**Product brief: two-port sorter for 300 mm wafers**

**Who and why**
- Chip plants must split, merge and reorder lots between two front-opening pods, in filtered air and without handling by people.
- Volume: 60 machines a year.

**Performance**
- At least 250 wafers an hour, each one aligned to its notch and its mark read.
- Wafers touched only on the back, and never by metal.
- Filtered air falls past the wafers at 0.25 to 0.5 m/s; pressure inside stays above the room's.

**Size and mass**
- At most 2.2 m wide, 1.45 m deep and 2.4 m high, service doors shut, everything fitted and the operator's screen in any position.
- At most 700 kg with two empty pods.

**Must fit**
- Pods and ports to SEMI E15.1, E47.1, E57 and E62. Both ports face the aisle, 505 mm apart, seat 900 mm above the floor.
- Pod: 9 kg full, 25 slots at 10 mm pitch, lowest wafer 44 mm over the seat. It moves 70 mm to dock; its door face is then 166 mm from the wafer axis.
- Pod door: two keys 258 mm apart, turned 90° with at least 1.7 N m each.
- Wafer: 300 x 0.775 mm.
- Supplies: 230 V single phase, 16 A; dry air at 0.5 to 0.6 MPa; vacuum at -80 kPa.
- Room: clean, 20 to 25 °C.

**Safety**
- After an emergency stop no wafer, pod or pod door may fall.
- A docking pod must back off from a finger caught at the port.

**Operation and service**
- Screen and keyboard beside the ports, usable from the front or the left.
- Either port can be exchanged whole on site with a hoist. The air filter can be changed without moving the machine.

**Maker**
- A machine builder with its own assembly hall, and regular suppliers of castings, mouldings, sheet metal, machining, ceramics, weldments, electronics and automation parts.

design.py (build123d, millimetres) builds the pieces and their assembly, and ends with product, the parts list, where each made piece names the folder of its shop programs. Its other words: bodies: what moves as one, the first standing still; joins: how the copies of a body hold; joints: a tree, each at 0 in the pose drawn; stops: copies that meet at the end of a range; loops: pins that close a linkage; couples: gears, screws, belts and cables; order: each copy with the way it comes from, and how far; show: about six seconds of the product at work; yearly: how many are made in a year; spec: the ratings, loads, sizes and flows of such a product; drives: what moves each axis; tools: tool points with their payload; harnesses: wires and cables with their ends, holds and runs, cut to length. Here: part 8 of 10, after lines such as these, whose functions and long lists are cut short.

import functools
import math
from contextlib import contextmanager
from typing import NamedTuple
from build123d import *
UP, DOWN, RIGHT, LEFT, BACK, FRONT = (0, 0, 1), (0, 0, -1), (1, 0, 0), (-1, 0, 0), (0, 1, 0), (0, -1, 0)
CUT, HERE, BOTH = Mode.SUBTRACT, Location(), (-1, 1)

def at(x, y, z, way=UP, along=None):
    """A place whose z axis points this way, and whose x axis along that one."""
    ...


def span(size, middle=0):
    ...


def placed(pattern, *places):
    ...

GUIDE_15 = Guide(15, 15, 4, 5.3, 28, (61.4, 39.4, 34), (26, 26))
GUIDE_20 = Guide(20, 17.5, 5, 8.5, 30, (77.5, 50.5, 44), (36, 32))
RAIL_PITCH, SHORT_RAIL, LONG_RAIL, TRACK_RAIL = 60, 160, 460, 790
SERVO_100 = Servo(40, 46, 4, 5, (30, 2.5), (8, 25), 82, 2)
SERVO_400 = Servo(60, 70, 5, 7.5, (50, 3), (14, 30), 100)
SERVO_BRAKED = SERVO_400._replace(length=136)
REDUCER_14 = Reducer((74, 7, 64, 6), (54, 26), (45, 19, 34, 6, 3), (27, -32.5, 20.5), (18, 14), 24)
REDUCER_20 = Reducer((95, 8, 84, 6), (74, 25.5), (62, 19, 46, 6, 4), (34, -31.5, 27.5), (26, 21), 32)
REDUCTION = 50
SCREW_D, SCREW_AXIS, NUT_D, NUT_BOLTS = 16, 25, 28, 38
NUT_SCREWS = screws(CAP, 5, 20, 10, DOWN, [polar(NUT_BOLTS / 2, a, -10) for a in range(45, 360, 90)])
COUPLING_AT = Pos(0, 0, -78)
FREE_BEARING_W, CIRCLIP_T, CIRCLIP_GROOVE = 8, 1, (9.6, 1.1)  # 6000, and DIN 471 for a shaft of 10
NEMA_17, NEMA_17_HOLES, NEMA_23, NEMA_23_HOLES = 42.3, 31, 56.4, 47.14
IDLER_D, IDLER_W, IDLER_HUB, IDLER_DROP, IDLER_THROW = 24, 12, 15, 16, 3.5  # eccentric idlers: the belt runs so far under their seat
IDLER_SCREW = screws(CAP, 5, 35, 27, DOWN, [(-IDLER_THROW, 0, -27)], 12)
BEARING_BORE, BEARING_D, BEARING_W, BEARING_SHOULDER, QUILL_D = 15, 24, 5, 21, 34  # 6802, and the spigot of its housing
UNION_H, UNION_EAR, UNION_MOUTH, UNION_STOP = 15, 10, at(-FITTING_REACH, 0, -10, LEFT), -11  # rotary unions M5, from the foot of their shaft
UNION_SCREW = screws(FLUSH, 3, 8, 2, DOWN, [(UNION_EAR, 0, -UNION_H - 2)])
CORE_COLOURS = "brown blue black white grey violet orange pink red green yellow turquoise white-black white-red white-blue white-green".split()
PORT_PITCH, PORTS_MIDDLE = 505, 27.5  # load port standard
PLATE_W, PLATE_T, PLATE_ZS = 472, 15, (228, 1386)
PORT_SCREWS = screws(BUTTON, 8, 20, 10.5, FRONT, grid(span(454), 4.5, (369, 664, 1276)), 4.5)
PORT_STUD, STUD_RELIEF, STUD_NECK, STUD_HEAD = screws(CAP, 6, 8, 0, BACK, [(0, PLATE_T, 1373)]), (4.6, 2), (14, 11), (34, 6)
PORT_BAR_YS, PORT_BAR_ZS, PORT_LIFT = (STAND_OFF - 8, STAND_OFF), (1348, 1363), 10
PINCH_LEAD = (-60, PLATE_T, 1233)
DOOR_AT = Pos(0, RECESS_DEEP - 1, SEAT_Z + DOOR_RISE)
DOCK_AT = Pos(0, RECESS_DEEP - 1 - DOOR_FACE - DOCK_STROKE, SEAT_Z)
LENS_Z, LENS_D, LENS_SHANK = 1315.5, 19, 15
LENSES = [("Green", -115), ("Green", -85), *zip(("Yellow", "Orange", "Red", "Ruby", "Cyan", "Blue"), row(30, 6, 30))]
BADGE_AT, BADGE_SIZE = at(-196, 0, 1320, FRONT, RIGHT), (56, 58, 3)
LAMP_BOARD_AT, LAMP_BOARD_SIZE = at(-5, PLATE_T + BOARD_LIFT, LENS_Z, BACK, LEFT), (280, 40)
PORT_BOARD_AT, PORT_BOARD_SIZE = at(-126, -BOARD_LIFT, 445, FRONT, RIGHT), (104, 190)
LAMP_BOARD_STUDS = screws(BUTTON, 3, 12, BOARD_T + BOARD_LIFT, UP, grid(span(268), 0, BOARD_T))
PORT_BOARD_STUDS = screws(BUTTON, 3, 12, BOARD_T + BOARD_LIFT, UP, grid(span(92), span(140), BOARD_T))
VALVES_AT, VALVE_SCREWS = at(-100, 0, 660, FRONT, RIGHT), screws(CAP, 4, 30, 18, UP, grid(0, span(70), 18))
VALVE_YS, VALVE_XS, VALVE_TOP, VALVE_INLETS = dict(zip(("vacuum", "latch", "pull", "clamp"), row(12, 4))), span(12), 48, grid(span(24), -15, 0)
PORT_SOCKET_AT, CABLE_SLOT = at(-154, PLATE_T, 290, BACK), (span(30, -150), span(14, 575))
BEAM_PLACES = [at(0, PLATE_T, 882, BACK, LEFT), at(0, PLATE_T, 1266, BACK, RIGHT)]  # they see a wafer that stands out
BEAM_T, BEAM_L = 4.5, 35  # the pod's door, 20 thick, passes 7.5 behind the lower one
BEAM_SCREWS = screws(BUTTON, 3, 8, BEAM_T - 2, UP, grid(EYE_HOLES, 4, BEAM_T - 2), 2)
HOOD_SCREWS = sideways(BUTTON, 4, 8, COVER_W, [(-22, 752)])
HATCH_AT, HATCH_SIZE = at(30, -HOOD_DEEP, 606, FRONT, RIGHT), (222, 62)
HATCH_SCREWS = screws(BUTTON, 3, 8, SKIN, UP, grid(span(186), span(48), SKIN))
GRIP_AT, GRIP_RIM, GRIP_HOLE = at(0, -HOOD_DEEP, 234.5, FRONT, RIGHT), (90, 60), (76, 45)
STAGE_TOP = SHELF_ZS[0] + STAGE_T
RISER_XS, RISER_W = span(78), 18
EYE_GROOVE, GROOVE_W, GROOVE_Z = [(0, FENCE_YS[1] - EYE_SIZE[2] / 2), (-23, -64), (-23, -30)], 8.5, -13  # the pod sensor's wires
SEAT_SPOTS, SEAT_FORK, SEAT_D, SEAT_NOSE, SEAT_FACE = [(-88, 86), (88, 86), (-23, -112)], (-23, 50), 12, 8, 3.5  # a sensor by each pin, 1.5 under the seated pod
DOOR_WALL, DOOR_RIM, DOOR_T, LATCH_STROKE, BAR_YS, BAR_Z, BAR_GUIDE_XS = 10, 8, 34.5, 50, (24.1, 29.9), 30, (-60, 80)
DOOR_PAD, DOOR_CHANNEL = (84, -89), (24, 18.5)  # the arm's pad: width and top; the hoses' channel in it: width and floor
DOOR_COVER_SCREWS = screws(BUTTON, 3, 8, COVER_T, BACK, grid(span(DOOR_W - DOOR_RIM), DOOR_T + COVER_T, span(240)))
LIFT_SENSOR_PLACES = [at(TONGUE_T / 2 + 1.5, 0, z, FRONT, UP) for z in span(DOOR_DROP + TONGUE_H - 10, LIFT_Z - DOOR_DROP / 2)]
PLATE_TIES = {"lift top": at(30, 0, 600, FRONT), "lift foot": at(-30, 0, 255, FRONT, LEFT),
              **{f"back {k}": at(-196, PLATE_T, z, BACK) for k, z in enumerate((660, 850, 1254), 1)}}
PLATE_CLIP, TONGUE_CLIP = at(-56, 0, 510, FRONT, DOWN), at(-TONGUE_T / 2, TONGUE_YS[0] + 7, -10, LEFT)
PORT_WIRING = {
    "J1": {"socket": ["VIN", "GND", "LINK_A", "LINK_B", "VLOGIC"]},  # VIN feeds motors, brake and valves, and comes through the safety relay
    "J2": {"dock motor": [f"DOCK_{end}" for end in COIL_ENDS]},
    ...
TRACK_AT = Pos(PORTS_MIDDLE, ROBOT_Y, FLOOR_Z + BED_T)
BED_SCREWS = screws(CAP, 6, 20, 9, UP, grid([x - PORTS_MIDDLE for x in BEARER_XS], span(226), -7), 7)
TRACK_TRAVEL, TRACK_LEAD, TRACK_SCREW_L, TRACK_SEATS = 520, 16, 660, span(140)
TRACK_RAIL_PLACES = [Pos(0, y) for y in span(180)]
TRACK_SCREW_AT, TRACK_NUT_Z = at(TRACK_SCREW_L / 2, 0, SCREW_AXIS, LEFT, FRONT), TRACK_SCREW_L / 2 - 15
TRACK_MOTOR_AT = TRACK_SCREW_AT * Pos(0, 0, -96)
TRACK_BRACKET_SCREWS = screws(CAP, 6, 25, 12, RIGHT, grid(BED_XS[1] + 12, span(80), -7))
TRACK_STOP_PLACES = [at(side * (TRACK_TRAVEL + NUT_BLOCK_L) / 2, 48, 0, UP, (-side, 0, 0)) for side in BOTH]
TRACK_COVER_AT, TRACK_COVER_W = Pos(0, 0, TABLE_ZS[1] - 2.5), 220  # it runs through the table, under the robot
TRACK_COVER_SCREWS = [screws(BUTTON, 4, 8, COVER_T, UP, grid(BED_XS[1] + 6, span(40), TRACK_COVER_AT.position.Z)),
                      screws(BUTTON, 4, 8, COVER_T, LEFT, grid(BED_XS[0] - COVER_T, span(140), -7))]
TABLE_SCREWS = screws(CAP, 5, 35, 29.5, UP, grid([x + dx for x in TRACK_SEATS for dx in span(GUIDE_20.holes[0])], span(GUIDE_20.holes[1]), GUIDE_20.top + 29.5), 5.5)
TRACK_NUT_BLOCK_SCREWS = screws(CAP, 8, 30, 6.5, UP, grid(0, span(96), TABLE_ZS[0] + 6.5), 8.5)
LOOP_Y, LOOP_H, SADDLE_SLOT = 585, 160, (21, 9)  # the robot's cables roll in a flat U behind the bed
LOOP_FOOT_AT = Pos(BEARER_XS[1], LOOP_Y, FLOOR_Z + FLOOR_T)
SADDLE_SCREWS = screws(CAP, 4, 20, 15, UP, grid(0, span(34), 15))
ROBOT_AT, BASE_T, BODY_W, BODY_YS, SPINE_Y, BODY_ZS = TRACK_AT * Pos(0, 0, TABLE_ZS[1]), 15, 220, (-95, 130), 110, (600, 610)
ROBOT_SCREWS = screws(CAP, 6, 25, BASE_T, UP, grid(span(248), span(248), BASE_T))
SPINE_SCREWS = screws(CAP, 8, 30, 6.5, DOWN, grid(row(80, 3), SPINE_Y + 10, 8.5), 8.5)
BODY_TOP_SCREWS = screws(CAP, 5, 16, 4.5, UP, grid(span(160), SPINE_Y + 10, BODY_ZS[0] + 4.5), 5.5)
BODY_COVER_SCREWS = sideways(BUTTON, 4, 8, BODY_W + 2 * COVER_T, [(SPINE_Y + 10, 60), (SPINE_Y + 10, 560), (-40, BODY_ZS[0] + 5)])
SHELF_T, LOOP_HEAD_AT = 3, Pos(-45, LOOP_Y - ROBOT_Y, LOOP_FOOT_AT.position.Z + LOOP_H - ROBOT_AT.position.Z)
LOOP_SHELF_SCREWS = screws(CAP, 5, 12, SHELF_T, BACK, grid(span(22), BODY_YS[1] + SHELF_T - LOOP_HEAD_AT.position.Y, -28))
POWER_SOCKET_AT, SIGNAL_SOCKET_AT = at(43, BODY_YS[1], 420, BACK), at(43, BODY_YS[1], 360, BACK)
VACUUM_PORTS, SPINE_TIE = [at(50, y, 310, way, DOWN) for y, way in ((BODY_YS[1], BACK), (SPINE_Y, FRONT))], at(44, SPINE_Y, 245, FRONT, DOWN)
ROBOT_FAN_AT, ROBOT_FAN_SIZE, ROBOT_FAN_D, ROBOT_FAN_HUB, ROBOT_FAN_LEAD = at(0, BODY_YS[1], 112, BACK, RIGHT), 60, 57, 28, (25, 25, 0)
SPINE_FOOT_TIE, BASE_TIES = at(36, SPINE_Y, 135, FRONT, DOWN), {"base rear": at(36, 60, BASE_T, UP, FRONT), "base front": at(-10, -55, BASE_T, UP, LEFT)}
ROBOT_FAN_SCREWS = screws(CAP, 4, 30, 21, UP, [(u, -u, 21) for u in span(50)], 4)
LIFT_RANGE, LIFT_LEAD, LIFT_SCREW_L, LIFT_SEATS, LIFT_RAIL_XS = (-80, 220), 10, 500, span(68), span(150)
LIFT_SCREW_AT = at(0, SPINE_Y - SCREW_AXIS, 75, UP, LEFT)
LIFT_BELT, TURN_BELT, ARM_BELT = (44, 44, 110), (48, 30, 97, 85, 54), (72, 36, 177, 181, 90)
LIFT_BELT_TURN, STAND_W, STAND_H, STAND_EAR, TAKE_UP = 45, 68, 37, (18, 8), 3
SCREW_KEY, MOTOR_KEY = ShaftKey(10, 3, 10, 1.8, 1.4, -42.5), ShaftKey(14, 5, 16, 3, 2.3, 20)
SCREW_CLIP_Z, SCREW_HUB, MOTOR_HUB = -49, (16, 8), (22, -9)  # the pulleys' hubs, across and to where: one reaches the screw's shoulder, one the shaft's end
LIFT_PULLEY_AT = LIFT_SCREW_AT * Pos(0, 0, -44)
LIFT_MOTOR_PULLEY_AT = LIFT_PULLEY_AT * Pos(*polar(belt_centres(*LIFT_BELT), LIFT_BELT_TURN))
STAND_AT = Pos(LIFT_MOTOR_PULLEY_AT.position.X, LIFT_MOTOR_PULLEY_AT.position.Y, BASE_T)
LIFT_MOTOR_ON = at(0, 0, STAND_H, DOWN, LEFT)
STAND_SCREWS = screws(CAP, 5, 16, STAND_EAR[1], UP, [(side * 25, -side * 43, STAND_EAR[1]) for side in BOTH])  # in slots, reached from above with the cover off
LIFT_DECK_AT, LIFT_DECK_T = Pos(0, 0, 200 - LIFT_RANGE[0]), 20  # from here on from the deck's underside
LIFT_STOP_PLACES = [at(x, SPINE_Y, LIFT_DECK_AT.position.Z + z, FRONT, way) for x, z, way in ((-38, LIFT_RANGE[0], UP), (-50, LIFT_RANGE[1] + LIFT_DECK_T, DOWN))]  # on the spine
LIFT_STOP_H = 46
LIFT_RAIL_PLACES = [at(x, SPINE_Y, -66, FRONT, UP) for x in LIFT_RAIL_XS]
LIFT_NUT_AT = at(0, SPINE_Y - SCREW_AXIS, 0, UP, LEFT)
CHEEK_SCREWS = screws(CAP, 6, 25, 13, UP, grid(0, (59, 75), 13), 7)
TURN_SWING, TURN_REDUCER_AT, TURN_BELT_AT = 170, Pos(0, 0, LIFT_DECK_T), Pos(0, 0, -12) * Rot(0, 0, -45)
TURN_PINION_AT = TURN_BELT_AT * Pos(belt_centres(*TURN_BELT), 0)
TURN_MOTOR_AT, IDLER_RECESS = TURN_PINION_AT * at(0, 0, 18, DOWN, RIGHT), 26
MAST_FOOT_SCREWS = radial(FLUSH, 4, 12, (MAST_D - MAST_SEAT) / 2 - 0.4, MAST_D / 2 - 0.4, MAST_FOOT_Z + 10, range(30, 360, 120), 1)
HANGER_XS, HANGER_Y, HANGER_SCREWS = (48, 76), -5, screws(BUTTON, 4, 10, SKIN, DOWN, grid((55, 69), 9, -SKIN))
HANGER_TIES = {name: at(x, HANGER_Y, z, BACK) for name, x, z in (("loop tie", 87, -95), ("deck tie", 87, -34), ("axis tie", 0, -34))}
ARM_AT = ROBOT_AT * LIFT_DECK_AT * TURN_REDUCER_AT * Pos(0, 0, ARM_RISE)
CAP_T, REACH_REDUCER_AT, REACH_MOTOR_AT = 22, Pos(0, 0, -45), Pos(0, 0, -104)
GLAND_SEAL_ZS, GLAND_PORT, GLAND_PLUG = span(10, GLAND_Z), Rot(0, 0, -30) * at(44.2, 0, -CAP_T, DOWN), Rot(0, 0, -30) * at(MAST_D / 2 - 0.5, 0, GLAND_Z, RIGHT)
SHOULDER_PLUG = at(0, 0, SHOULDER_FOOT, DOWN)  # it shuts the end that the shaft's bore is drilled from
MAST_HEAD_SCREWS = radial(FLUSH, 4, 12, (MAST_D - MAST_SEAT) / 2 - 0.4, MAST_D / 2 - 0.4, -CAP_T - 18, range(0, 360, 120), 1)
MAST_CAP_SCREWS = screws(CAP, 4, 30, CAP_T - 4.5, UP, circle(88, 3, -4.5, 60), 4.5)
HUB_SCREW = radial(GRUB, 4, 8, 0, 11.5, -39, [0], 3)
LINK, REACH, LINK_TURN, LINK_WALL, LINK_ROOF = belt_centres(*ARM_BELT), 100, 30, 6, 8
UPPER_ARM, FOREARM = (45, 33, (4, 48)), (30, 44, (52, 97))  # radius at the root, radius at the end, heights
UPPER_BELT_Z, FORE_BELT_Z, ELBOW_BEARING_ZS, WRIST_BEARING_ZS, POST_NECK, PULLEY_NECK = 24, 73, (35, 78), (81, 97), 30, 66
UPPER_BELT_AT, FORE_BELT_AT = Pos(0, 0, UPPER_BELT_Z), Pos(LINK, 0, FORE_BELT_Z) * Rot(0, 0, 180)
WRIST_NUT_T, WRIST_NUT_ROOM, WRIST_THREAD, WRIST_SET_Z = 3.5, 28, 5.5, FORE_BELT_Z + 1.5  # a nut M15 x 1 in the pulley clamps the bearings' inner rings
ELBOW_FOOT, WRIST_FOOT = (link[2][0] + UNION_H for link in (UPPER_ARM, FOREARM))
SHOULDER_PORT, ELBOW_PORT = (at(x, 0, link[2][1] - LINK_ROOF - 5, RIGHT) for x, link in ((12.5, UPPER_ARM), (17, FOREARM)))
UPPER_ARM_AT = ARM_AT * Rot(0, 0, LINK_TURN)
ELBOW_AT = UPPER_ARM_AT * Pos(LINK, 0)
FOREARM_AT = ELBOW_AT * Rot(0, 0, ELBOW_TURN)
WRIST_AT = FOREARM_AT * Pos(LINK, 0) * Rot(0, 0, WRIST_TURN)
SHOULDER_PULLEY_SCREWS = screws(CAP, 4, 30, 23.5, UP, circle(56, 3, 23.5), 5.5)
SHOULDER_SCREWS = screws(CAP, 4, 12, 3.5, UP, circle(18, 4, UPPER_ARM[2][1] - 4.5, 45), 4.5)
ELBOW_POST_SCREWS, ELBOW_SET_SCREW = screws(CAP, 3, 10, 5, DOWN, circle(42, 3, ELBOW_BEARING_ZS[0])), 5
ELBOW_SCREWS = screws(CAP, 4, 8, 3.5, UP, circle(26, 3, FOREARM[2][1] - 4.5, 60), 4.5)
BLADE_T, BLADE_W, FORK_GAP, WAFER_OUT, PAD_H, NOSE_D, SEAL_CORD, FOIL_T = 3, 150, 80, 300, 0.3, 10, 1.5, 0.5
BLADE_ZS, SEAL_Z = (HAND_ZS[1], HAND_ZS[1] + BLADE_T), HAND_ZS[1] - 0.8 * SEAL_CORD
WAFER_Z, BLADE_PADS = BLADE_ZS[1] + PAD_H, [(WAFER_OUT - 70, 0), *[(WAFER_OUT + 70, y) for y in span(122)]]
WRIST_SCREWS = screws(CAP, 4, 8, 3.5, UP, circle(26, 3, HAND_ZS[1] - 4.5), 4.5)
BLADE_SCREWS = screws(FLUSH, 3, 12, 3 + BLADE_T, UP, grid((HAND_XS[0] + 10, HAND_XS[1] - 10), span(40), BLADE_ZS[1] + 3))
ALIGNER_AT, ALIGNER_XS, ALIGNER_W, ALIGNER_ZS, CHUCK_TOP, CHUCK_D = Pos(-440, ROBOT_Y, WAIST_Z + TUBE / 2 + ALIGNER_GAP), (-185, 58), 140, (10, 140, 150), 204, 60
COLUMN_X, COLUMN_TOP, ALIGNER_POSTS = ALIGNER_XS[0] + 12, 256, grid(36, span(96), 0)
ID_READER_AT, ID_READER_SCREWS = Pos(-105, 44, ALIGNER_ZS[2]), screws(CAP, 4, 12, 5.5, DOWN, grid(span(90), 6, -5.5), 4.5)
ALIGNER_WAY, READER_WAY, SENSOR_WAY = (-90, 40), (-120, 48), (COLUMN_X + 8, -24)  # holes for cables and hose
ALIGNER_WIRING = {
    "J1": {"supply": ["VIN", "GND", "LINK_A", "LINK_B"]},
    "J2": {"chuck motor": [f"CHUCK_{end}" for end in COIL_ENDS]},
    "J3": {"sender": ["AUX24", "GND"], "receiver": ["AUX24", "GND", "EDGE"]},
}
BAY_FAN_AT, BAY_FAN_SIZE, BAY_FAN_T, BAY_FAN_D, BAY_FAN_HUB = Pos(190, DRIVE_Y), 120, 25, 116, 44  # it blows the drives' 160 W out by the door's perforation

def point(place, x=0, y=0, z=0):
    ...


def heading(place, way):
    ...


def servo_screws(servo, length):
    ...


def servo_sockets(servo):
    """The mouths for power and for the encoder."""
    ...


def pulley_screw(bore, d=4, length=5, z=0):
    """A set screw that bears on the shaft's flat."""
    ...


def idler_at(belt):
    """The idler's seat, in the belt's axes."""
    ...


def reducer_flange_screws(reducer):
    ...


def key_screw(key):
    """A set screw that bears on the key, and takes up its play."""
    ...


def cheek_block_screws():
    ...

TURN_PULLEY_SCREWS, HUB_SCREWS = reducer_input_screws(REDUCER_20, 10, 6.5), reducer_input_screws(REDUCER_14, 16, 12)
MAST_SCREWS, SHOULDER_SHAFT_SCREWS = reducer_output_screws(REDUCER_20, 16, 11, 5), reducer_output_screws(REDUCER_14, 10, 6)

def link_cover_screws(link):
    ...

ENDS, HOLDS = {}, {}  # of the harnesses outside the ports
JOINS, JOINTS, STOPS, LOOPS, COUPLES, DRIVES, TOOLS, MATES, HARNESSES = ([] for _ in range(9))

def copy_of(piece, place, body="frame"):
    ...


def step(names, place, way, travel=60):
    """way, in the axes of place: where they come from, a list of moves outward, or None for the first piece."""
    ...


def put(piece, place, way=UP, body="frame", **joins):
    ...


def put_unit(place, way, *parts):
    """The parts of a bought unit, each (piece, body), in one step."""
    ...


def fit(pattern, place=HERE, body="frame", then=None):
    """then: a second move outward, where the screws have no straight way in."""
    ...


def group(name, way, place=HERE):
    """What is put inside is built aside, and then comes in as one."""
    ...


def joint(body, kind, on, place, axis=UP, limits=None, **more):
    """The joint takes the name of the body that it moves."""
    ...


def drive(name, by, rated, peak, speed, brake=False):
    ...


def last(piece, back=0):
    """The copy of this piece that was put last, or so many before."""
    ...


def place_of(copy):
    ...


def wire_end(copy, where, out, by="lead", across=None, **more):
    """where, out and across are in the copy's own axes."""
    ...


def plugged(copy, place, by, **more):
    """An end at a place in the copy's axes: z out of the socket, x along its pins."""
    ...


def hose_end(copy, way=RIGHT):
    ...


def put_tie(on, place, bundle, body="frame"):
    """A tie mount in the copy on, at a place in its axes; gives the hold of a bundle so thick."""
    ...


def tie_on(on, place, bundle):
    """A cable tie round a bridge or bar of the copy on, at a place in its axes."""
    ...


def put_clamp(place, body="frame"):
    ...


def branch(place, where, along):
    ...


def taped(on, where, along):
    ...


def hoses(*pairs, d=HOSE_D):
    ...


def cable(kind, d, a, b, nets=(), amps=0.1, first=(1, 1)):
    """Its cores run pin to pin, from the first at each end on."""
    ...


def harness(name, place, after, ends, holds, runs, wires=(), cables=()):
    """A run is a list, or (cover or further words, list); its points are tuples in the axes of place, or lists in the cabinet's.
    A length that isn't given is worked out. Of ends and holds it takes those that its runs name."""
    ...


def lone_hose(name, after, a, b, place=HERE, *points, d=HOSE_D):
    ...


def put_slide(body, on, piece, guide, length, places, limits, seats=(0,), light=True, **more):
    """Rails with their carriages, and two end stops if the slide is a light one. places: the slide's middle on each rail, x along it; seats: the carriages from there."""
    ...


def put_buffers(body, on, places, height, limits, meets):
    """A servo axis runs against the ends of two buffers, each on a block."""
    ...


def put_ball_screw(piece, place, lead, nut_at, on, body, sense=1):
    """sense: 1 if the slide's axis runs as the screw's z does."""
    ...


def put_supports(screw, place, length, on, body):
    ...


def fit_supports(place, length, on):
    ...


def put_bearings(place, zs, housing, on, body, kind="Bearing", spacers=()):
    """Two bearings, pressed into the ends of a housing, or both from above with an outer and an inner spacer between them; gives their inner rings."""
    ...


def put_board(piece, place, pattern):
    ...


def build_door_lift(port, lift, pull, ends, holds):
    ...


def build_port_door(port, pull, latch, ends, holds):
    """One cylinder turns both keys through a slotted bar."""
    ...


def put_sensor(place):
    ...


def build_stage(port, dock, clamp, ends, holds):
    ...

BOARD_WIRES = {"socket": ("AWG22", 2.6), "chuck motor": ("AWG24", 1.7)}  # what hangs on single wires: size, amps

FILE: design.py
BOARD_CABLES = {  # mm2, diameter, amps
    "lamps": (0.08, 3, 0.1), "reader": (0.08, 2.7, 0.1), "dock motor": (0.25, 3.6, 1.7), "door motor": (0.34, 4, 2), "brake": (0.25, 3, 0.2), "valves": (0.08, 4.4, 0.1),
    **dict.fromkeys(("key", "pod sensor", *PORT_WIRING["J11"]), (0.08, 2, 0.1)),  # jacketed, as they pass bare slots in the shelf and the dock
}
SENSOR_CABLE = (0.08, 2.4, 0.1)


def board_lines(wiring, *sockets):
    """The wires and the cables from these sockets of a board to all that hangs on them."""
    wires, cables = [], []
    for socket in sockets:
        pin = 1
        for unit, nets in wiring[socket].items():
            if unit in BOARD_WIRES:
                wires += chain(list(zip(nets, CORE_COLOURS)), *BOARD_WIRES[unit], (socket, pin), (unit, 1))
            else:
                size, d, amps = BOARD_CABLES.get(unit, SENSOR_CABLE)
                cables.append(cable(f"{len(nets)}x{size} robot cable", d, socket, unit, nets, amps, (pin, 1)))
            pin += len(nets)
    return wires, cables


def wire_port(number, port, ends, holds):
    """The door's bundle hangs in a U beside its lift; the dock's lies in a U on the stage. Leads are threaded first, and then get their housings."""
    door, dock, plate, base = (last(piece) for piece in ("Port door", "Dock plate", "Port plate", "Stage base"))
    ends.update({socket: {"board": last("Port board"), "ref": socket, "fitted_in_place": True} for socket in PORT_WIRING}, lamps={"board": last("Lamp board"), "ref": "J1"})
    ends["J11"]["keyed"] = "red housing"
    ends.update({f"{valve} {k}": wire_end(last("Valve block"), (x, y, VALVE_TOP), UP, "fitting") for valve, y in VALVE_YS.items() for k, x in zip("AB", VALVE_XS)})
    holds.update({
        "channel": branch(port * DOOR_AT, (0, 25, DOOR_PAD[1] - 4), UP),
        "to cup": taped(door, (-82, DOOR_WALL + 2.5, BAR_Z), UP),
        "from tee": taped(door, (50, DOOR_WALL + 2.5, 112), RIGHT), "between cups": taped(door, (168, DOOR_WALL + 2.5, BAR_Z), UP),
        "to mapper": taped(door, (-55, DOOR_WALL + 1.5, 118), RIGHT),
        "groove": {**taped(dock, (-11.5, -101, GROOVE_Z + 1.5), (-0.3, 0.95, 0)), "after": f"@dock {number} plate"},
        "seats": {**taped(dock, (SEAT_FORK[0], SEAT_FORK[1] - 25, GROOVE_Z + 2.2), FRONT), "after": f"@dock {number} plate"},
        "under stage": branch(port, (-133, -215, 735), (0, 0.7, -0.7)), "over board": branch(port, (-140, -55, 590), DOWN),
        "sensors": taped(base, (-42, -315, STAGE_TOP + 2), FRONT), "to reader": taped(base, (-155, -285, STAGE_TOP + 1.5), FRONT),
        "under board": branch(port, (-105, -40, 305), UP), "motor": branch(port, (45, -20, 195), (-0.5, 0, 0.85)), "under valves": branch(port, (-72, -62, 590), (0.25, 0.5, -0.8)),
        "lift upper": taped(plate, (28, -1.5, 460), UP), "lift lower": taped(plate, (28, -1.5, 320), UP),
        "by slot": taped(plate, (-180, PLATE_T + 2.5, 600), (-0.7, 0, 0.7)), "by rail": taped(base, (-34, -245, STAGE_TOP + 1.5), FRONT),
        "under key": taped(base, (-35, -392, STAGE_TOP + 1.5), (-0.7, 0.7, 0)), "riser": taped(last("Dock riser", 1), (RISER_W / 2 + 3.1, -25, -52), BACK),
        "over bar": taped(door, (-90, DOOR_WALL + 1.5, BAR_Z - 5), UP),
        **{f"edge {k}": taped(plate, (-196, PLATE_T + 2.5, z), UP) for k, z in enumerate((755, 985, 1120), 1)},
        "to sender": taped(plate, (-110, PLATE_T + 1.5, 886), RIGHT), "to receiver": taped(plate, (-110, PLATE_T + 1.5, 1272), RIGHT)})

    def lay(name, runs, sockets=(), tubes=(), after=last("Side post"), leads=()):
        wires, cables = board_lines(PORT_WIRING, *sockets)
        harness(f"Port {number} {name}", port, after, ends, holds, runs, wires, [*cables, *leads, *hoses(*tubes)])

    lay("supply", [("twisted", ["socket", 110, (-154, -40, 322), "J1"])], ["J1"])
    lay("valves", [["valves", 110, (-102, -35, 565), "J4"]], ["J4"])
    lay("lift", [["top sensor", 102, "lift top", 142, "lift upper", 142, "lift lower", 105, "lift foot"], ["foot sensor", 70, "lift foot"],
                 ["door motor", 60, "motor"], ["brake", 80, "motor"], ["motor", 105, "lift foot", 105, "under board"],
                 ["under board", 70, "J3"], ["under board", 70, "J5"]], ["J3", "J5"])
    lay("lamps", [("sleeve", ["J9", 149, (-152, -36, 545), (-153, -10, 574), (-160, 20, 579), "by slot", 67, "back 1",
                             97, "edge 1", 97, "back 2", 137, "edge 2", 137, "edge 3", 136, "back 3"]),
                  ["back 2", 110, "to sender", 97, "sender"], ["back 3", 105, "to receiver", 98, "receiver"], ["to receiver", (-70, 26, 1248), "pinch"], ["back 3", 125, (-170, 45, 1310), "lamps"]], ["J9"])
    lay("stage", [["out sensor", 50, "sensors"], ["in sensor", 85, "by rail", 72, "sensors"], ["sensors", 85, "stage front"],
                  ["dock motor", 135, (-20, -350, 852), (-45, -372, 815), "stage front"], ["key", 115, (-15, -415, 809), "under key", 52, "stage front"], ["stage front", 95, "stage"],
                  ["reader", 110, "stage"], ("sleeve", ["stage", 120, (-130, -258, 777), "under stage"]),
                  ["pod sensor", 49, "groove"], ["groove", 110, (-23, -288, 884), (-26, -280, 856), "riser", 64, "saddle"], ["clamp reeds", 110, "saddle"],
                  ["seat 1", (-31, -175, 890), "seats"], ["seat 2", 135, (-12, -176, 890), "seats"], ["seats", (-23, -264, 888), (-25, -280, 868), "riser"], ["seat 3", (-23, -292, 888), (-26, -280, 856), "riser"],
                  ["clamp rod", 105, "saddle"], ["clamp cap", 122, "saddle"], ("braid", ["saddle", 265, (-65, -95, 812), "dock loop"]),
                  ["dock loop", 105, (-130, -226, 772), "under stage"], ("braid", ["under stage", 125, "gusset"]),
                  ["antenna", (-14, -316, 893), (-21, -294, 890), (-25, -280, 858), "riser"], ["dock loop", (-144, -230, 788), "to reader", "antenna socket"],
                  ["gusset", 108, "clamp A"], ["gusset", 116, "clamp B"], ["gusset", 119, "over board"],
                  ["over board", 85, "J6"], ["over board", 85, "J7"], ["over board", 100, "J11"], ["over board", 220, (-165, -50, 480), "J2"]],
        ["J2", "J6", "J7", "J11"], [("clamp A", "clamp rod"), ("clamp B", "clamp cap")], f"@dock {number} stage", [cable("coax", 1.8, "antenna", "antenna socket")])
    lay("door", [["J8", 130, (-85, -40, 555), "loop start"], ["under valves", 102, "loop start"],
                 *[[valve, length, "under valves"] for valve, length in (("vacuum B", 95), ("latch B", 108), ("latch A", 115), ("pull B", 125), ("pull A", 132))],
                 ("braid", ["loop start", 520, (-52, -35, 440), (-35, -110, 410), (-16, -200, 500), "loop end"]),
                 ["loop end", 140, (-38, -170, 735), "pull rod"], ["loop end", 72, "pull cap"], ["loop end", 60, "pull reeds"],
                 ("braid", ["loop end", 145, (-12, -190, 738), "tongue", 195, (0, -34, 735), (0, 5, 737), "arm", 170, (0, 35, 905), "channel"]),
                 ["channel", 52, "latch rod"], ["channel", 68, "latch cap"], ["channel", 140, (-60, 24, 995), (-88, 24, 1020), "latch reeds"],
                 ["channel", 138, (-60, 23, 993), "under bar"], ["under bar", "to cup", "upper cup"], ["under bar", "over bar", (-86, 19, 1160), "to mapper", 78, "mapper"]],
        ["J8"], [("vacuum B", "upper cup"), ("latch A", "latch rod"), ("latch B", "latch cap"), ("pull A", "pull rod"), ("pull B", "pull cap")])
    lay("cups", [["tee", "from tee", (140, 20, 1160), "between cups", (148, 22, 1005), "lower cup"]], tubes=[("tee", "lower cup")])


def build_port(number, port):
    """It is built and tried in a stand, hung on the frame whole, levelled and bolted on. Gives the pins that take the pod."""
    dock, clamp, lift, pull, latch = (f"{axis} {number}" for axis in ("dock", "clamp", "door lift", "door pull", "latch"))
    ends, holds = {}, {}
    with group(f"port {number}", [(0, 0, PORT_LIFT), (0, -300, 0)]):
        plate = put("Port plate", port, None)
        put("Port stud", port * PORT_STUD.seats[0])
        for colour, x in LENSES:
            put(f"{colour} lens", port * at(x, 0, LENS_Z, FRONT), press=plate)
        put("Badge", port * BADGE_AT, glue=plate)
        put_board("Lamp board", port * LAMP_BOARD_AT, LAMP_BOARD_STUDS)
        put_board("Port board", port * PORT_BOARD_AT, PORT_BOARD_STUDS)
        ends["socket"] = wire_end(put("Port socket", port * PORT_SOCKET_AT), (0, 0, -10), DOWN, pitch=2)
        ends["valves"] = wire_end(put("Valve block", port * VALVES_AT), (0, -40, 9), FRONT)
        fit(VALVE_SCREWS, port * VALVES_AT)
        for name, side, place in zip(("sender", "receiver"), (1, -1), BEAM_PLACES):
            ends[name] = wire_end(put("Beam sensor", port * place), (side * BEAM_L / 2, 10, BEAM_T / 2), (side, 0, 0), pitch=1.1)
            fit(BEAM_SCREWS, port * place)
        ends["pinch"] = wire_end(put("Pinch sensor", port, FRONT, glue=plate), PINCH_LEAD, BACK, pitch=1.1)
        ends["foot sensor"], ends["top sensor"] = (put_sensor(port * place) for place in LIFT_SENSOR_PLACES)
        holds.update({name: taped(plate, point(place, z=bundle / 2), heading(place, RIGHT)) for (name, place), bundle in zip(PLATE_TIES.items(), (3, 8, 6.5, 6.5, 6))})
        holds["loop start"] = put_clamp(port * PLATE_CLIP)
        build_door_lift(port, lift, pull, ends, holds)
        build_port_door(port, pull, latch, ends, holds)
        pins = build_stage(port, dock, clamp, ends, holds)
        wire_port(number, port, ends, holds)
        put("Port door cover", port * DOOR_AT, BACK, pull)
        fit(DOOR_COVER_SCREWS, port * DOOR_AT, pull)
        with group(f"hood {number}", FRONT):
            hood = put("Port hood", port, None)
            put("Hood grip", port * GRIP_AT, snap=hood)
            put("Hood hatch", port * HATCH_AT)
            fit(HATCH_SCREWS, port * HATCH_AT)
        fit(HOOD_SCREWS, port)
    fit(PORT_SCREWS, port)
    return pins


def set_pod(number, port, pins):
    shell, _ = put_unit(port * DOCK_AT, UP, ("Pod shell", f"dock {number}"), ("Pod flange", f"dock {number}"))
    JOINS.extend([shell, pin, "rests"] for pin in pins)
    MATES.append([shell, "wafer slots 300"])


def put_pulley(piece, place, way, body, bore, d=4, length=5, z=0):
    pulley = put(piece, place, way, body)
    fit(pulley_screw(bore, d, length, z), place, body)
    return pulley


def belt_couple(follows, leads, ratio, follower, driver, belt):
    COUPLES.append({"follows": follows, "drive": leads, "ratio": ratio, "between": [follower, driver], "belt": belt})


def put_idler(name, belt, belt_at, on):
    """It goes in last, so that the belt is slack while it is laid on its pulleys."""
    place = belt_at * idler_at(belt)
    put_unit(place, DOWN, ("Idler hub", on), ("Idler roller", name))
    fit(IDLER_SCREW, place, on, then=heading(place.inverse(), (0, 600, 0)))
    joint(name, "hinge", on, place * Pos(0, 0, -IDLER_DROP))


def servo_ends(axis, motor, servo, pins=4, **more):
    power, encoder = (at(*p, BACK, RIGHT) for p in servo_sockets(servo))
    ENDS[f"{axis} motor"] = plugged(motor, power, f"Micro-Fit 2x{pins // 2}", fitted_in_place=True, **more)
    ENDS[f"{axis} encoder"] = plugged(motor, encoder, "JST PH 4", fitted_in_place=True, **more)


def put_union(place, shaft_body, body):
    """Under a hollow shaft; gives the end of its hose."""
    _, elbow = put_unit(place, DOWN, ("Union rotor", shaft_body), ("Union elbow", body))
    return plugged(elbow, UNION_MOUTH, "fitting")


def put_saddle(place, body):
    saddle = put("Cable saddle", place, body=body)
    fit(SADDLE_SCREWS, place, body)
    return {"by": saddle, **branch(place, (0, 0, SADDLE_SLOT[1] / 2), LEFT), "row": list(BACK)}


def build_track():
    here, screw_at, motor_at = TRACK_AT, TRACK_AT * TRACK_SCREW_AT, TRACK_AT * TRACK_MOTOR_AT
    with group("track", [(0, 0, 30), (0, 900, 0)]):
        put("Track bed", here, None)
        put_slide("track", "frame", "Track rail", GUIDE_20, TRACK_RAIL, [here * place for place in TRACK_RAIL_PLACES], span(TRACK_TRAVEL), TRACK_SEATS, False)
        with group("track screw", UP):
            screw = put_ball_screw("Track", screw_at, TRACK_LEAD, TRACK_NUT_Z, "frame", "track", -1)
            put("Track nut block", here, LEFT, "track")
            fit(NUT_SCREWS, screw_at * Pos(0, 0, TRACK_NUT_Z), "track")
            put_supports(screw, screw_at, TRACK_SCREW_L, "frame", "track")
        fit_supports(screw_at, TRACK_SCREW_L, "frame")
        put_buffers("track", "frame", [here * place for place in TRACK_STOP_PLACES], SCREW_AXIS, span(TRACK_TRAVEL), last("Track nut block"))
        coupling = put("Track coupling", screw_at * COUPLING_AT, DOWN, "track screw", clamp=screw)
        put("Track motor bracket", here, RIGHT)
        fit(TRACK_BRACKET_SCREWS, here)
        motor = put_unit(motor_at, DOWN, ("Track motor", "frame"), ("Track motor shaft", "track screw"))
        JOINS.append([coupling, motor[1], "clamp"])
        fit(servo_screws(SERVO_400, 16), motor_at)
    fit(BED_SCREWS, here, then=(0, 0, 150))
    for place in TRACK_RAIL_PLACES:
        put("Table riser", here * place, [(0, 0, 130)], "track")
    put("Track table", here, body="track")
    fit(placed(TABLE_SCREWS, *TRACK_RAIL_PLACES), here, "track")
    fit(TRACK_NUT_BLOCK_SCREWS, here, "track")
    put("Track cover", here * TRACK_COVER_AT, [(0, 0, 110), (0, 900, 0)])
    for pattern in TRACK_COVER_SCREWS:
        fit(pattern, here)
    drive("track", motor, 440, 1300, 800)
    servo_ends("track", motor[0], SERVO_400)
    HOLDS["loop foot"] = put_saddle(LOOP_FOOT_AT, "frame")


def build_turn_drive(deck):
    """Belt and strain wave gear, on the lift's deck."""
    reducer_at, motor_at = deck * TURN_REDUCER_AT, deck * TURN_MOTOR_AT
    put("Lift deck", deck, None, "lift")
    _, output, wave = put_unit(reducer_at, UP, ("Turn reducer", "lift"), ("Turn reducer output", "turn"), ("Turn reducer input", "turn input"))
    fit(reducer_flange_screws(REDUCER_20), reducer_at, "lift")
    motor = [copy_of("Arm motor", motor_at * Rot(0, 0, 180), "lift"), copy_of("Arm motor shaft", motor_at, "turn motor")]
    step(motor, motor_at, DOWN)
    servo_ends("turn", motor[0], SERVO_100)
    fit(servo_screws(SERVO_100, 12), motor_at, "lift")
    pinion = put_pulley("Turn pinion", deck * TURN_PINION_AT, DOWN, "turn motor", 8)
    belt = put("Turn belt", deck * TURN_BELT_AT, DOWN, "lift")
    pulley = put("Turn pulley", reducer_at, DOWN, "turn input")
    fit(TURN_PULLEY_SCREWS, reducer_at, "turn input")
    put("Mast foot", reducer_at, body="turn")
    fit(MAST_SCREWS, reducer_at, "turn")
    put("Cable sleeve", reducer_at, body="turn", press=last("Mast foot"))
    put_idler("turn idler", TURN_BELT, deck * TURN_BELT_AT, "lift")
    put("Cable hanger", deck, DOWN, "lift")
    fit(HANGER_SCREWS, deck, "lift")
    for (name, place), bundle in zip(HANGER_TIES.items(), (10, 6, 7.5)):
        tied(name, "Cable hanger", [deck * place], bundle)
    joint("turn", "hinge", "lift", reducer_at * Pos(0, 0, 10), UP, span(2 * TURN_SWING))
    joint("turn input", "hinge", "lift", reducer_at)
    joint("turn motor", "hinge", "lift", motor_at, DOWN)
    COUPLES.append({"follows": "turn input", "drive": "turn", "ratio": -REDUCTION, "between": [wave, output], "unit": True})
    belt_couple("turn motor", "turn input", TURN_BELT[0] / TURN_BELT[1], pinion, pulley, belt)
    drive("turn", motor, 18, 54, 225)

def build_robot_body():
    here, deck, screw_at, stand = ROBOT_AT, ROBOT_AT * LIFT_DECK_AT, ROBOT_AT * LIFT_SCREW_AT, ROBOT_AT * STAND_AT
    HOLDS["spine tie"] = put_tie(put("Robot spine", here, None, "track"), SPINE_TIE, 10, "track")
    HOLDS["spine foot"] = put_tie(last("Robot spine"), SPINE_FOOT_TIE, 8, "track")
    for name, place, plug, mouth, pitch in (("Power", POWER_SOCKET_AT, "M23 16", 22, 1.2), ("Signal", SIGNAL_SOCKET_AT, "M12 12", 15, 0.9)):
        socket = put(f"{name} socket", here * place, body="track")
        ENDS[f"{name.lower()} pins"], ENDS[f"{name.lower()} plug"] = wire_end(socket, (0, 0, -10), DOWN, "solder", BACK, pitch=pitch), plugged(socket, Pos(0, 0, mouth), plug)
    ENDS["spine outside"], ENDS["spine inside"] = (hose_end(put("Hose elbow", here * port, body="track")) for port in VACUUM_PORTS)
    for name in ("power pins", "signal pins", "spine inside"):
        ENDS[name]["after"] = ENDS[name]["on"]
    put_slide("lift", "track", "Long rail", GUIDE_15, LONG_RAIL, [deck * place for place in LIFT_RAIL_PLACES], LIFT_RANGE, LIFT_SEATS, False)
    for x in LIFT_RAIL_XS:
        put("Deck cheek", deck * Pos(x, 0), FRONT, "lift")
        fit(cheek_block_screws(), deck * Pos(x, 0), "lift")
    with group("lift screw", FRONT):
        screw = put_ball_screw("Lift", screw_at, LIFT_LEAD, deck.position.Z - screw_at.position.Z, "track", "lift")
        with group("turn drive", UP):
            build_turn_drive(deck)
        fit(NUT_SCREWS, deck * LIFT_NUT_AT, "lift")
        put_supports(screw, screw_at, LIFT_SCREW_L, "track", "lift")
        put("Screw key", screw_at, RIGHT, "lift screw")
        pulley = put("Lift screw pulley", here * LIFT_PULLEY_AT, DOWN, "lift screw")
        fit(key_screw(SCREW_KEY), place_of(pulley), "lift screw")
        put("Circlip", screw_at * Pos(0, 0, SCREW_CLIP_Z - CIRCLIP_T), DOWN, "lift screw", snap=screw)
    fit_supports(screw_at, LIFT_SCREW_L, "track")
    fit(placed(CHEEK_SCREWS, *[Pos(x, 0) for x in LIFT_RAIL_XS]), deck, "lift")
    put_buffers("lift", "track", [here * place for place in LIFT_STOP_PLACES], LIFT_STOP_H, LIFT_RANGE, last("Lift deck"))
    fan = put_unit(here * ROBOT_FAN_AT, UP, ("Robot fan", "track"), ("Robot fan rotor", "robot fan"))
    fit(ROBOT_FAN_SCREWS, here * ROBOT_FAN_AT, "track")
    ENDS["robot fan"] = wire_end(fan[0], ROBOT_FAN_LEAD, DOWN, pitch=1.2)
    joint("robot fan", "hinge", "track", here * ROBOT_FAN_AT * Pos(0, 0, BAY_FAN_T / 2))
    drive("robot fan", fan, 0.003, 0.004, 30000)
    with group("lift motor", FRONT):
        put("Lift motor stand", stand, None, "track")
        turn = 5 * 360 / LIFT_BELT[1]  # the set screw looks out of the stand's open side
        motor = [copy_of("Lift motor", stand * LIFT_MOTOR_ON * Rot(0, 0, 180), "track"), copy_of("Lift motor shaft", stand * LIFT_MOTOR_ON * Rot(0, 0, -turn), "lift motor")]
        step(motor, stand, UP)
        fit(servo_screws(SERVO_400, 16), stand * LIFT_MOTOR_ON, "track")
        put("Motor key", place_of(motor[1]), RIGHT, "lift motor")
        pinion = put("Lift motor pulley", here * LIFT_MOTOR_PULLEY_AT * Rot(0, 0, turn), DOWN, "lift motor")
        put("Shaft end screw", place_of(motor[1]) * Pos(0, 0, SERVO_BRAKED.shaft[1]), body="lift motor")
        fit(key_screw(MOTOR_KEY), place_of(pinion), "lift motor", then=(30, 0, 0))
    belt = put("Lift belt", here * LIFT_PULLEY_AT * Rot(0, 0, LIFT_BELT_TURN), DOWN, "track")
    with group("robot base", DOWN):
        base = put("Robot base", here, None, "track")
        HOLDS.update({name: tie_on(base, place, 8) for name, place in BASE_TIES.items()})
    fit(SPINE_SCREWS, here, "track")
    fit(STAND_SCREWS, stand, "track", then=(-150, 0, 0))
    joint("lift motor", "hinge", "track", stand * LIFT_MOTOR_ON, DOWN)
    belt_couple("lift motor", "lift screw", LIFT_BELT[0] / LIFT_BELT[1], pinion, pulley, belt)
    servo_ends("lift", motor[0], SERVO_BRAKED, 6)
    drive("lift", motor, 650, 1950, 500, brake=True)
    put("Mast", deck * TURN_REDUCER_AT, body="turn")
    fit(MAST_FOOT_SCREWS, deck * TURN_REDUCER_AT, "turn", then=(0, 0, 700))
    put("Robot top", here, body="track")
    fit(BODY_TOP_SCREWS, here, "track")


def build_reach_drive():
    """Motor and strain wave gear hang in the head of the mast. Gives the pulley that stands still on it."""
    reducer_at, motor_at, output_at = ARM_AT * REACH_REDUCER_AT, ARM_AT * REACH_MOTOR_AT, UPPER_ARM_AT * REACH_REDUCER_AT
    with group("reach drive", UP):
        put("Reach housing", ARM_AT, None, "turn")
        with group("reach reducer", UP):
            gear = [copy_of("Reach reducer", reducer_at, "turn"), copy_of("Reach reducer input", reducer_at, "reach motor"), copy_of("Reach reducer output", output_at, "reach")]
            step(gear, HERE, None)
            put("Reach hub", reducer_at, DOWN, "reach motor")
            fit(HUB_SCREWS, reducer_at, "reach motor")
        fit(reducer_flange_screws(REDUCER_14), reducer_at, "turn")
        motor = put_unit(motor_at, DOWN, ("Arm motor", "turn"), ("Arm motor shaft", "reach motor"))
        servo_ends("reach", motor[0], SERVO_100, after=motor[0])
        ENDS["reach encoder"]["exit"] = list(UP)  # an angled plug
        fit(servo_screws(SERVO_100, 12), motor_at, "turn")
        fit(HUB_SCREW, reducer_at, "reach motor")
        with group("shoulder shaft", UP):
            put("Shoulder shaft", UPPER_ARM_AT, None, "reach")
            put("Gland plug", UPPER_ARM_AT * SHOULDER_PLUG, body="reach")
        fit(SHOULDER_SHAFT_SCREWS, output_at, "reach")
        for z in GLAND_SEAL_ZS:
            put("Gland seal", UPPER_ARM_AT * Pos(0, 0, z), body="reach")
        with group("mast cap", UP):
            put("Mast cap", ARM_AT, None, "turn")
            put("Gland plug", ARM_AT * GLAND_PLUG, body="turn")
            stud = put("Hose stud", ARM_AT * GLAND_PORT, body="turn")
            ENDS["gland"] = {**hose_end(stud, UP), "after": stud}
        fit(MAST_CAP_SCREWS, ARM_AT, "turn")
        pulley = put("Shoulder pulley", ARM_AT, body="turn")
        fit(SHOULDER_PULLEY_SCREWS, ARM_AT, "turn")
        stud = put("Hose stud", UPPER_ARM_AT * SHOULDER_PORT, body="reach")
        ENDS["shoulder"] = {**hose_end(stud, UP), "after": stud}
    fit(MAST_HEAD_SCREWS, ARM_AT, "turn")
    joint("reach", "hinge", "turn", reducer_at * Pos(0, 0, 10), DOWN, (0, REACH))
    joint("reach motor", "hinge", "turn", motor_at, DOWN)
    COUPLES.append({"follows": "reach motor", "drive": "reach", "ratio": -REDUCTION, "between": gear[1:], "unit": True})
    drive("reach", motor, 5.4, 18, 360)
    return pulley


def shut_link(name, link, place, belt_at, body, shaft_body, vacuum, length):
    """The link is open below until it sits on its shaft and its belt is timed and tensioned.
    Inside the belt, a hose takes the vacuum from the link's root past the idler to the union under the next shaft."""
    put_idler(f"{name.lower()} idler", ARM_BELT, place * belt_at, body)
    union_at = place * Pos(LINK, 0, link[2][0] + UNION_H)
    union = put_union(union_at, shaft_body, body)
    lone_hose(f"{name} hose", union["on"], vacuum, union, place * belt_at, length, (LINK / 2, 10, -4))
    put(f"{name} cover", place, [(0, 0, -1), (80, 0, 0), heading(place.inverse(), (0, 600, 0))], body)
    fit(link_cover_screws(link), place, body)
    fit(UNION_SCREW, union_at, body)


def build_arm(shoulder_pulley):
    with group("arm", UP):
        put("Upper arm", UPPER_ARM_AT, None, "reach")
        post = put("Elbow post", ELBOW_AT, DOWN, "reach")
        fit(ELBOW_POST_SCREWS, ELBOW_AT, "reach")
        elbow_rings = put_bearings(ELBOW_AT, ELBOW_BEARING_ZS, post, "reach", "elbow")
        with group("forearm", UP):
            forearm = put("Forearm", FOREARM_AT, None, "elbow")
            with group("elbow shaft", DOWN):
                put("Elbow shaft", FOREARM_AT, None, "elbow", press=elbow_rings)
                elbow = hose_end(put("Hose stud", FOREARM_AT * ELBOW_PORT, body="elbow"), UP)
            fit(ELBOW_SCREWS, FOREARM_AT, "elbow")
            put("Wrist shaft", WRIST_AT, body="wrist", press=put_bearings(WRIST_AT, WRIST_BEARING_ZS, forearm, "elbow", "wrist", "Wrist bearing", ("Wrist spacer", "Wrist sleeve")))
            fore_belt = put("Arm belt", FOREARM_AT * FORE_BELT_AT, DOWN, "elbow")
            wrist_pulley = put_pulley("Wrist pulley", WRIST_AT, DOWN, "wrist", BEARING_BORE, z=WRIST_SET_Z)
            put("Wrist nut", WRIST_AT * Pos(0, 0, WRIST_FOOT), DOWN, "wrist")  # it is tightened before the set screw
        shut_link("Forearm", FOREARM, FOREARM_AT, FORE_BELT_AT, "elbow", "wrist", elbow, 142)
        elbow_pulley = put_pulley("Elbow pulley", FOREARM_AT, DOWN, "elbow", BEARING_BORE, ELBOW_SET_SCREW, z=UPPER_BELT_Z)
        upper_belt = put("Arm belt", UPPER_ARM_AT * UPPER_BELT_AT, DOWN, "reach")
    fit(SHOULDER_SCREWS, UPPER_ARM_AT, "reach")
    shut_link("Upper arm", UPPER_ARM, UPPER_ARM_AT, UPPER_BELT_AT, "reach", "elbow", ENDS["shoulder"], 146)
    put("Wrist block", WRIST_AT, body="wrist")
    fit(WRIST_SCREWS, WRIST_AT, "wrist")
    put("Blade seal", WRIST_AT * Pos(0, 0, SEAL_Z), body="wrist")
    with group("blade", UP):
        blade = put("Blade", WRIST_AT, None, "wrist")
        put("Blade foil", WRIST_AT, DOWN, "wrist", glue=blade)
    put("Blade clamp", WRIST_AT, body="wrist")
    fit(BLADE_SCREWS, WRIST_AT, "wrist")
    joint("elbow", "hinge", "reach", ELBOW_AT * Pos(0, 0, sum(ELBOW_BEARING_ZS) / 2))
    joint("wrist", "hinge", "elbow", WRIST_AT * Pos(0, 0, sum(WRIST_BEARING_ZS) / 2), DOWN)
    belt_couple("elbow", "reach", ARM_BELT[0] / ARM_BELT[1], elbow_pulley, shoulder_pulley, upper_belt)
    belt_couple("wrist", "elbow", ARM_BELT[1] / ARM_BELT[0], wrist_pulley, post, fore_belt)
    TOOLS.append({"on": blade, "at": point(WRIST_AT, WAFER_OUT, 0, WAFER_Z), "payload_kg": 0.5})
    return blade


MOTOR_AMPS = {"lift": 2.8, "turn": 0.9, "reach": 0.9, "track": 2.8}
ROBOT_AXES = ["lift", "turn", "reach"]
FAN_NETS, FAN_PIN = [("24V_6", "red"), ("GND", "blue")], 15  # the robot's fan takes the last two poles of the power plug


def servo_nets(axis, plug):
    names = ("5V", "0V", "DATA+", "DATA-") if plug == "encoder" else ("U", "V", "W", "PE", "BRAKE+", "BRAKE-")[:6 if axis == "lift" else 4]
    return [name if name == "PE" else f"{axis.upper()}_{name}" for name in names]


def motor_wires(common, target, size):
    """From the pins of one end, in turn, to that plug of the robot's three drives."""
    pins = [(axis, k, net) for axis in ROBOT_AXES for k, net in enumerate(servo_nets(axis, "motor"))]
    return [[net, f"{common}.{pin}", f"{axis} {target}.{k + 1}", f"{size} {'green-yellow' if net == 'PE' else CORE_COLOURS[pin - 1]}",
             0 if net == "PE" else MOTOR_AMPS[axis] if k < 3 else 0.2] for pin, (axis, k, net) in enumerate(pins, 1)]


def encoder_cables(common, target):
    """Two twisted pairs in a screen for each axis. The screens go through the M12 plug's shell, and are earthed at the drives."""
    return [cable("2x2x0.08 screened twisted pair robot cable", 3.2, common, f"{axis} {target}", servo_nets(axis, "encoder"), first=(4 * k + 1, 1)) for k, axis in enumerate(ROBOT_AXES)]


def wire_robot():
    """Cables go to the lift motor; the others hang in a U under the deck. Those of the reach drive are drawn up through the mast while that U is still untied,
    plugged above its mouth, and drawn back as the drive is lowered. Then they are tied to the hanger; they twist along the mast's axis."""
    motor = last("Arm motor")
    HOLDS.update({"behind sockets": branch(ROBOT_AT, (42, 99, 315), DOWN), "over deck": branch(ROBOT_AT * LIFT_DECK_AT, (89, -2, 35), UP),
                  "lift fork": branch(ROBOT_AT, (-68, -55, 95), UP), "motor tie": {"tie": motor, "after": motor, **branch(place_of(motor), (23.7, -10, -52), UP)}})
    on_motor = lambda *where: point(place_of(motor), *where)
    runs = [["power pins", (42, 101, 405), (36, 98, 360), "behind sockets"], ["signal pins", (43, 102, 349), "behind sockets"], ["behind sockets", "spine tie"], ["spine inside", "spine tie"],
            ("braid", ["spine tie", 360, (48, 98, 130), (66, 50, 72), (85, 4, 130), "loop tie"]),
            ["spine tie", 113, "spine foot", (36, 100, 85), (36, 94, 45), "base rear", (28, -35, 24), "base front", (-58, -55, 43), "lift fork"], ["spine foot", (29, 99, 97), "robot fan"],
            ["lift fork", "lift motor"], ["lift fork", (-69, -55, 145), "lift encoder"],
            ["loop tie", "deck tie", "over deck"], ["over deck", (92, -22, 341), "turn motor"], ["over deck", (92, -12, 354), "turn encoder"],
            ["loop tie", (44, 0, 215), "axis tie", 350, (0, 0, 345), (24, -12, 470), "motor tie"],
            ["motor tie", on_motor(28, 20, -28), on_motor(12, 42, -40), "reach motor"], ["motor tie", on_motor(26, 22, -28), "reach encoder"], ["motor tie", (38, -22, 585), "gland"]]
    wires = chain(FAN_NETS, "AWG24", 0.1, ("power pins", FAN_PIN), ("robot fan", 1))
    cables = [cable("6x0.34 robot cable 600 V", 4.6, "power pins", "lift motor", servo_nets("lift", "motor"), MOTOR_AMPS["lift"]),
              *[cable("4x0.25 robot cable 600 V", 3.2, "power pins", f"{axis} motor", servo_nets(axis, "motor"), MOTOR_AMPS[axis], (pin, 1)) for axis, pin in (("turn", 7), ("reach", 11))],
              *encoder_cables("signal pins", "encoder"), *hoses(("spine inside", "gland"))]
    harness("Robot", ROBOT_AT, "@reach drive", ENDS, HOLDS, runs, wires, cables)


def build_robot():
    """Its body comes in through a port's opening. Gives the blade."""
    with group("robot", [(0, 0, 30), (PORT_PITCH / 2, 0, 0), (0, -900, 0)]):
        build_robot_body()
        pulley = build_reach_drive()
        wire_robot()
        put("Robot cover", ROBOT_AT, FRONT, "track")
        fit(BODY_COVER_SCREWS, ROBOT_AT, "track")
    fit(ROBOT_SCREWS, ROBOT_AT, "track")
    put("Cable shelf", ROBOT_AT * LOOP_HEAD_AT, BACK, "track")
    fit(LOOP_SHELF_SCREWS, ROBOT_AT * LOOP_HEAD_AT, "track")
    HOLDS["loop head"] = put_saddle(ROBOT_AT * LOOP_HEAD_AT, "track")
    return build_arm(pulley)


def wire_aligner(motor):
    board, column = last("Aligner board"), last("Aligner column")
    ENDS["aligner"] = {"board": board, "ref": "J1", "fitted_in_place": True}
    ENDS["mark reader"] = plugged(last("Mark reader"), ID_READER_AT.inverse() * at(*READER_WAY, ALIGNER_ZS[2], DOWN), "RJ45")
    ends = {socket: {"board": board, "ref": socket, "fitted_in_place": True} for socket in ("J2", "J3")}
    ends["chuck motor"] = wire_end(motor, (0, NEMA_17 / 2 + 6, -35), BACK, "JST PH 4", RIGHT)
    ends["sender"], ends["receiver"] = (wire_end(last("Edge sensor", k), (8, side * 11, 0), (0, side, 0), f"JST GH {3 - k}", RIGHT) for k, side in ((1, -1), (0, 1)))
    holds = {"column": taped(column, (COLUMN_X + 1.5, SENSOR_WAY[1], 110), UP)}
    runs = [["chuck motor", 85, (-96, -50, 60), "J2"], ["sender", (*SENSOR_WAY, 150), "column"], ["receiver", (SENSOR_WAY[0], -32, 215), (*SENSOR_WAY, 150), "column"], ["column", 100, "J3"]]
    harness("Aligner", ALIGNER_AT, "@aligner base", ends, holds, runs, *board_lines(ALIGNER_WIRING, "J2", "J3"))
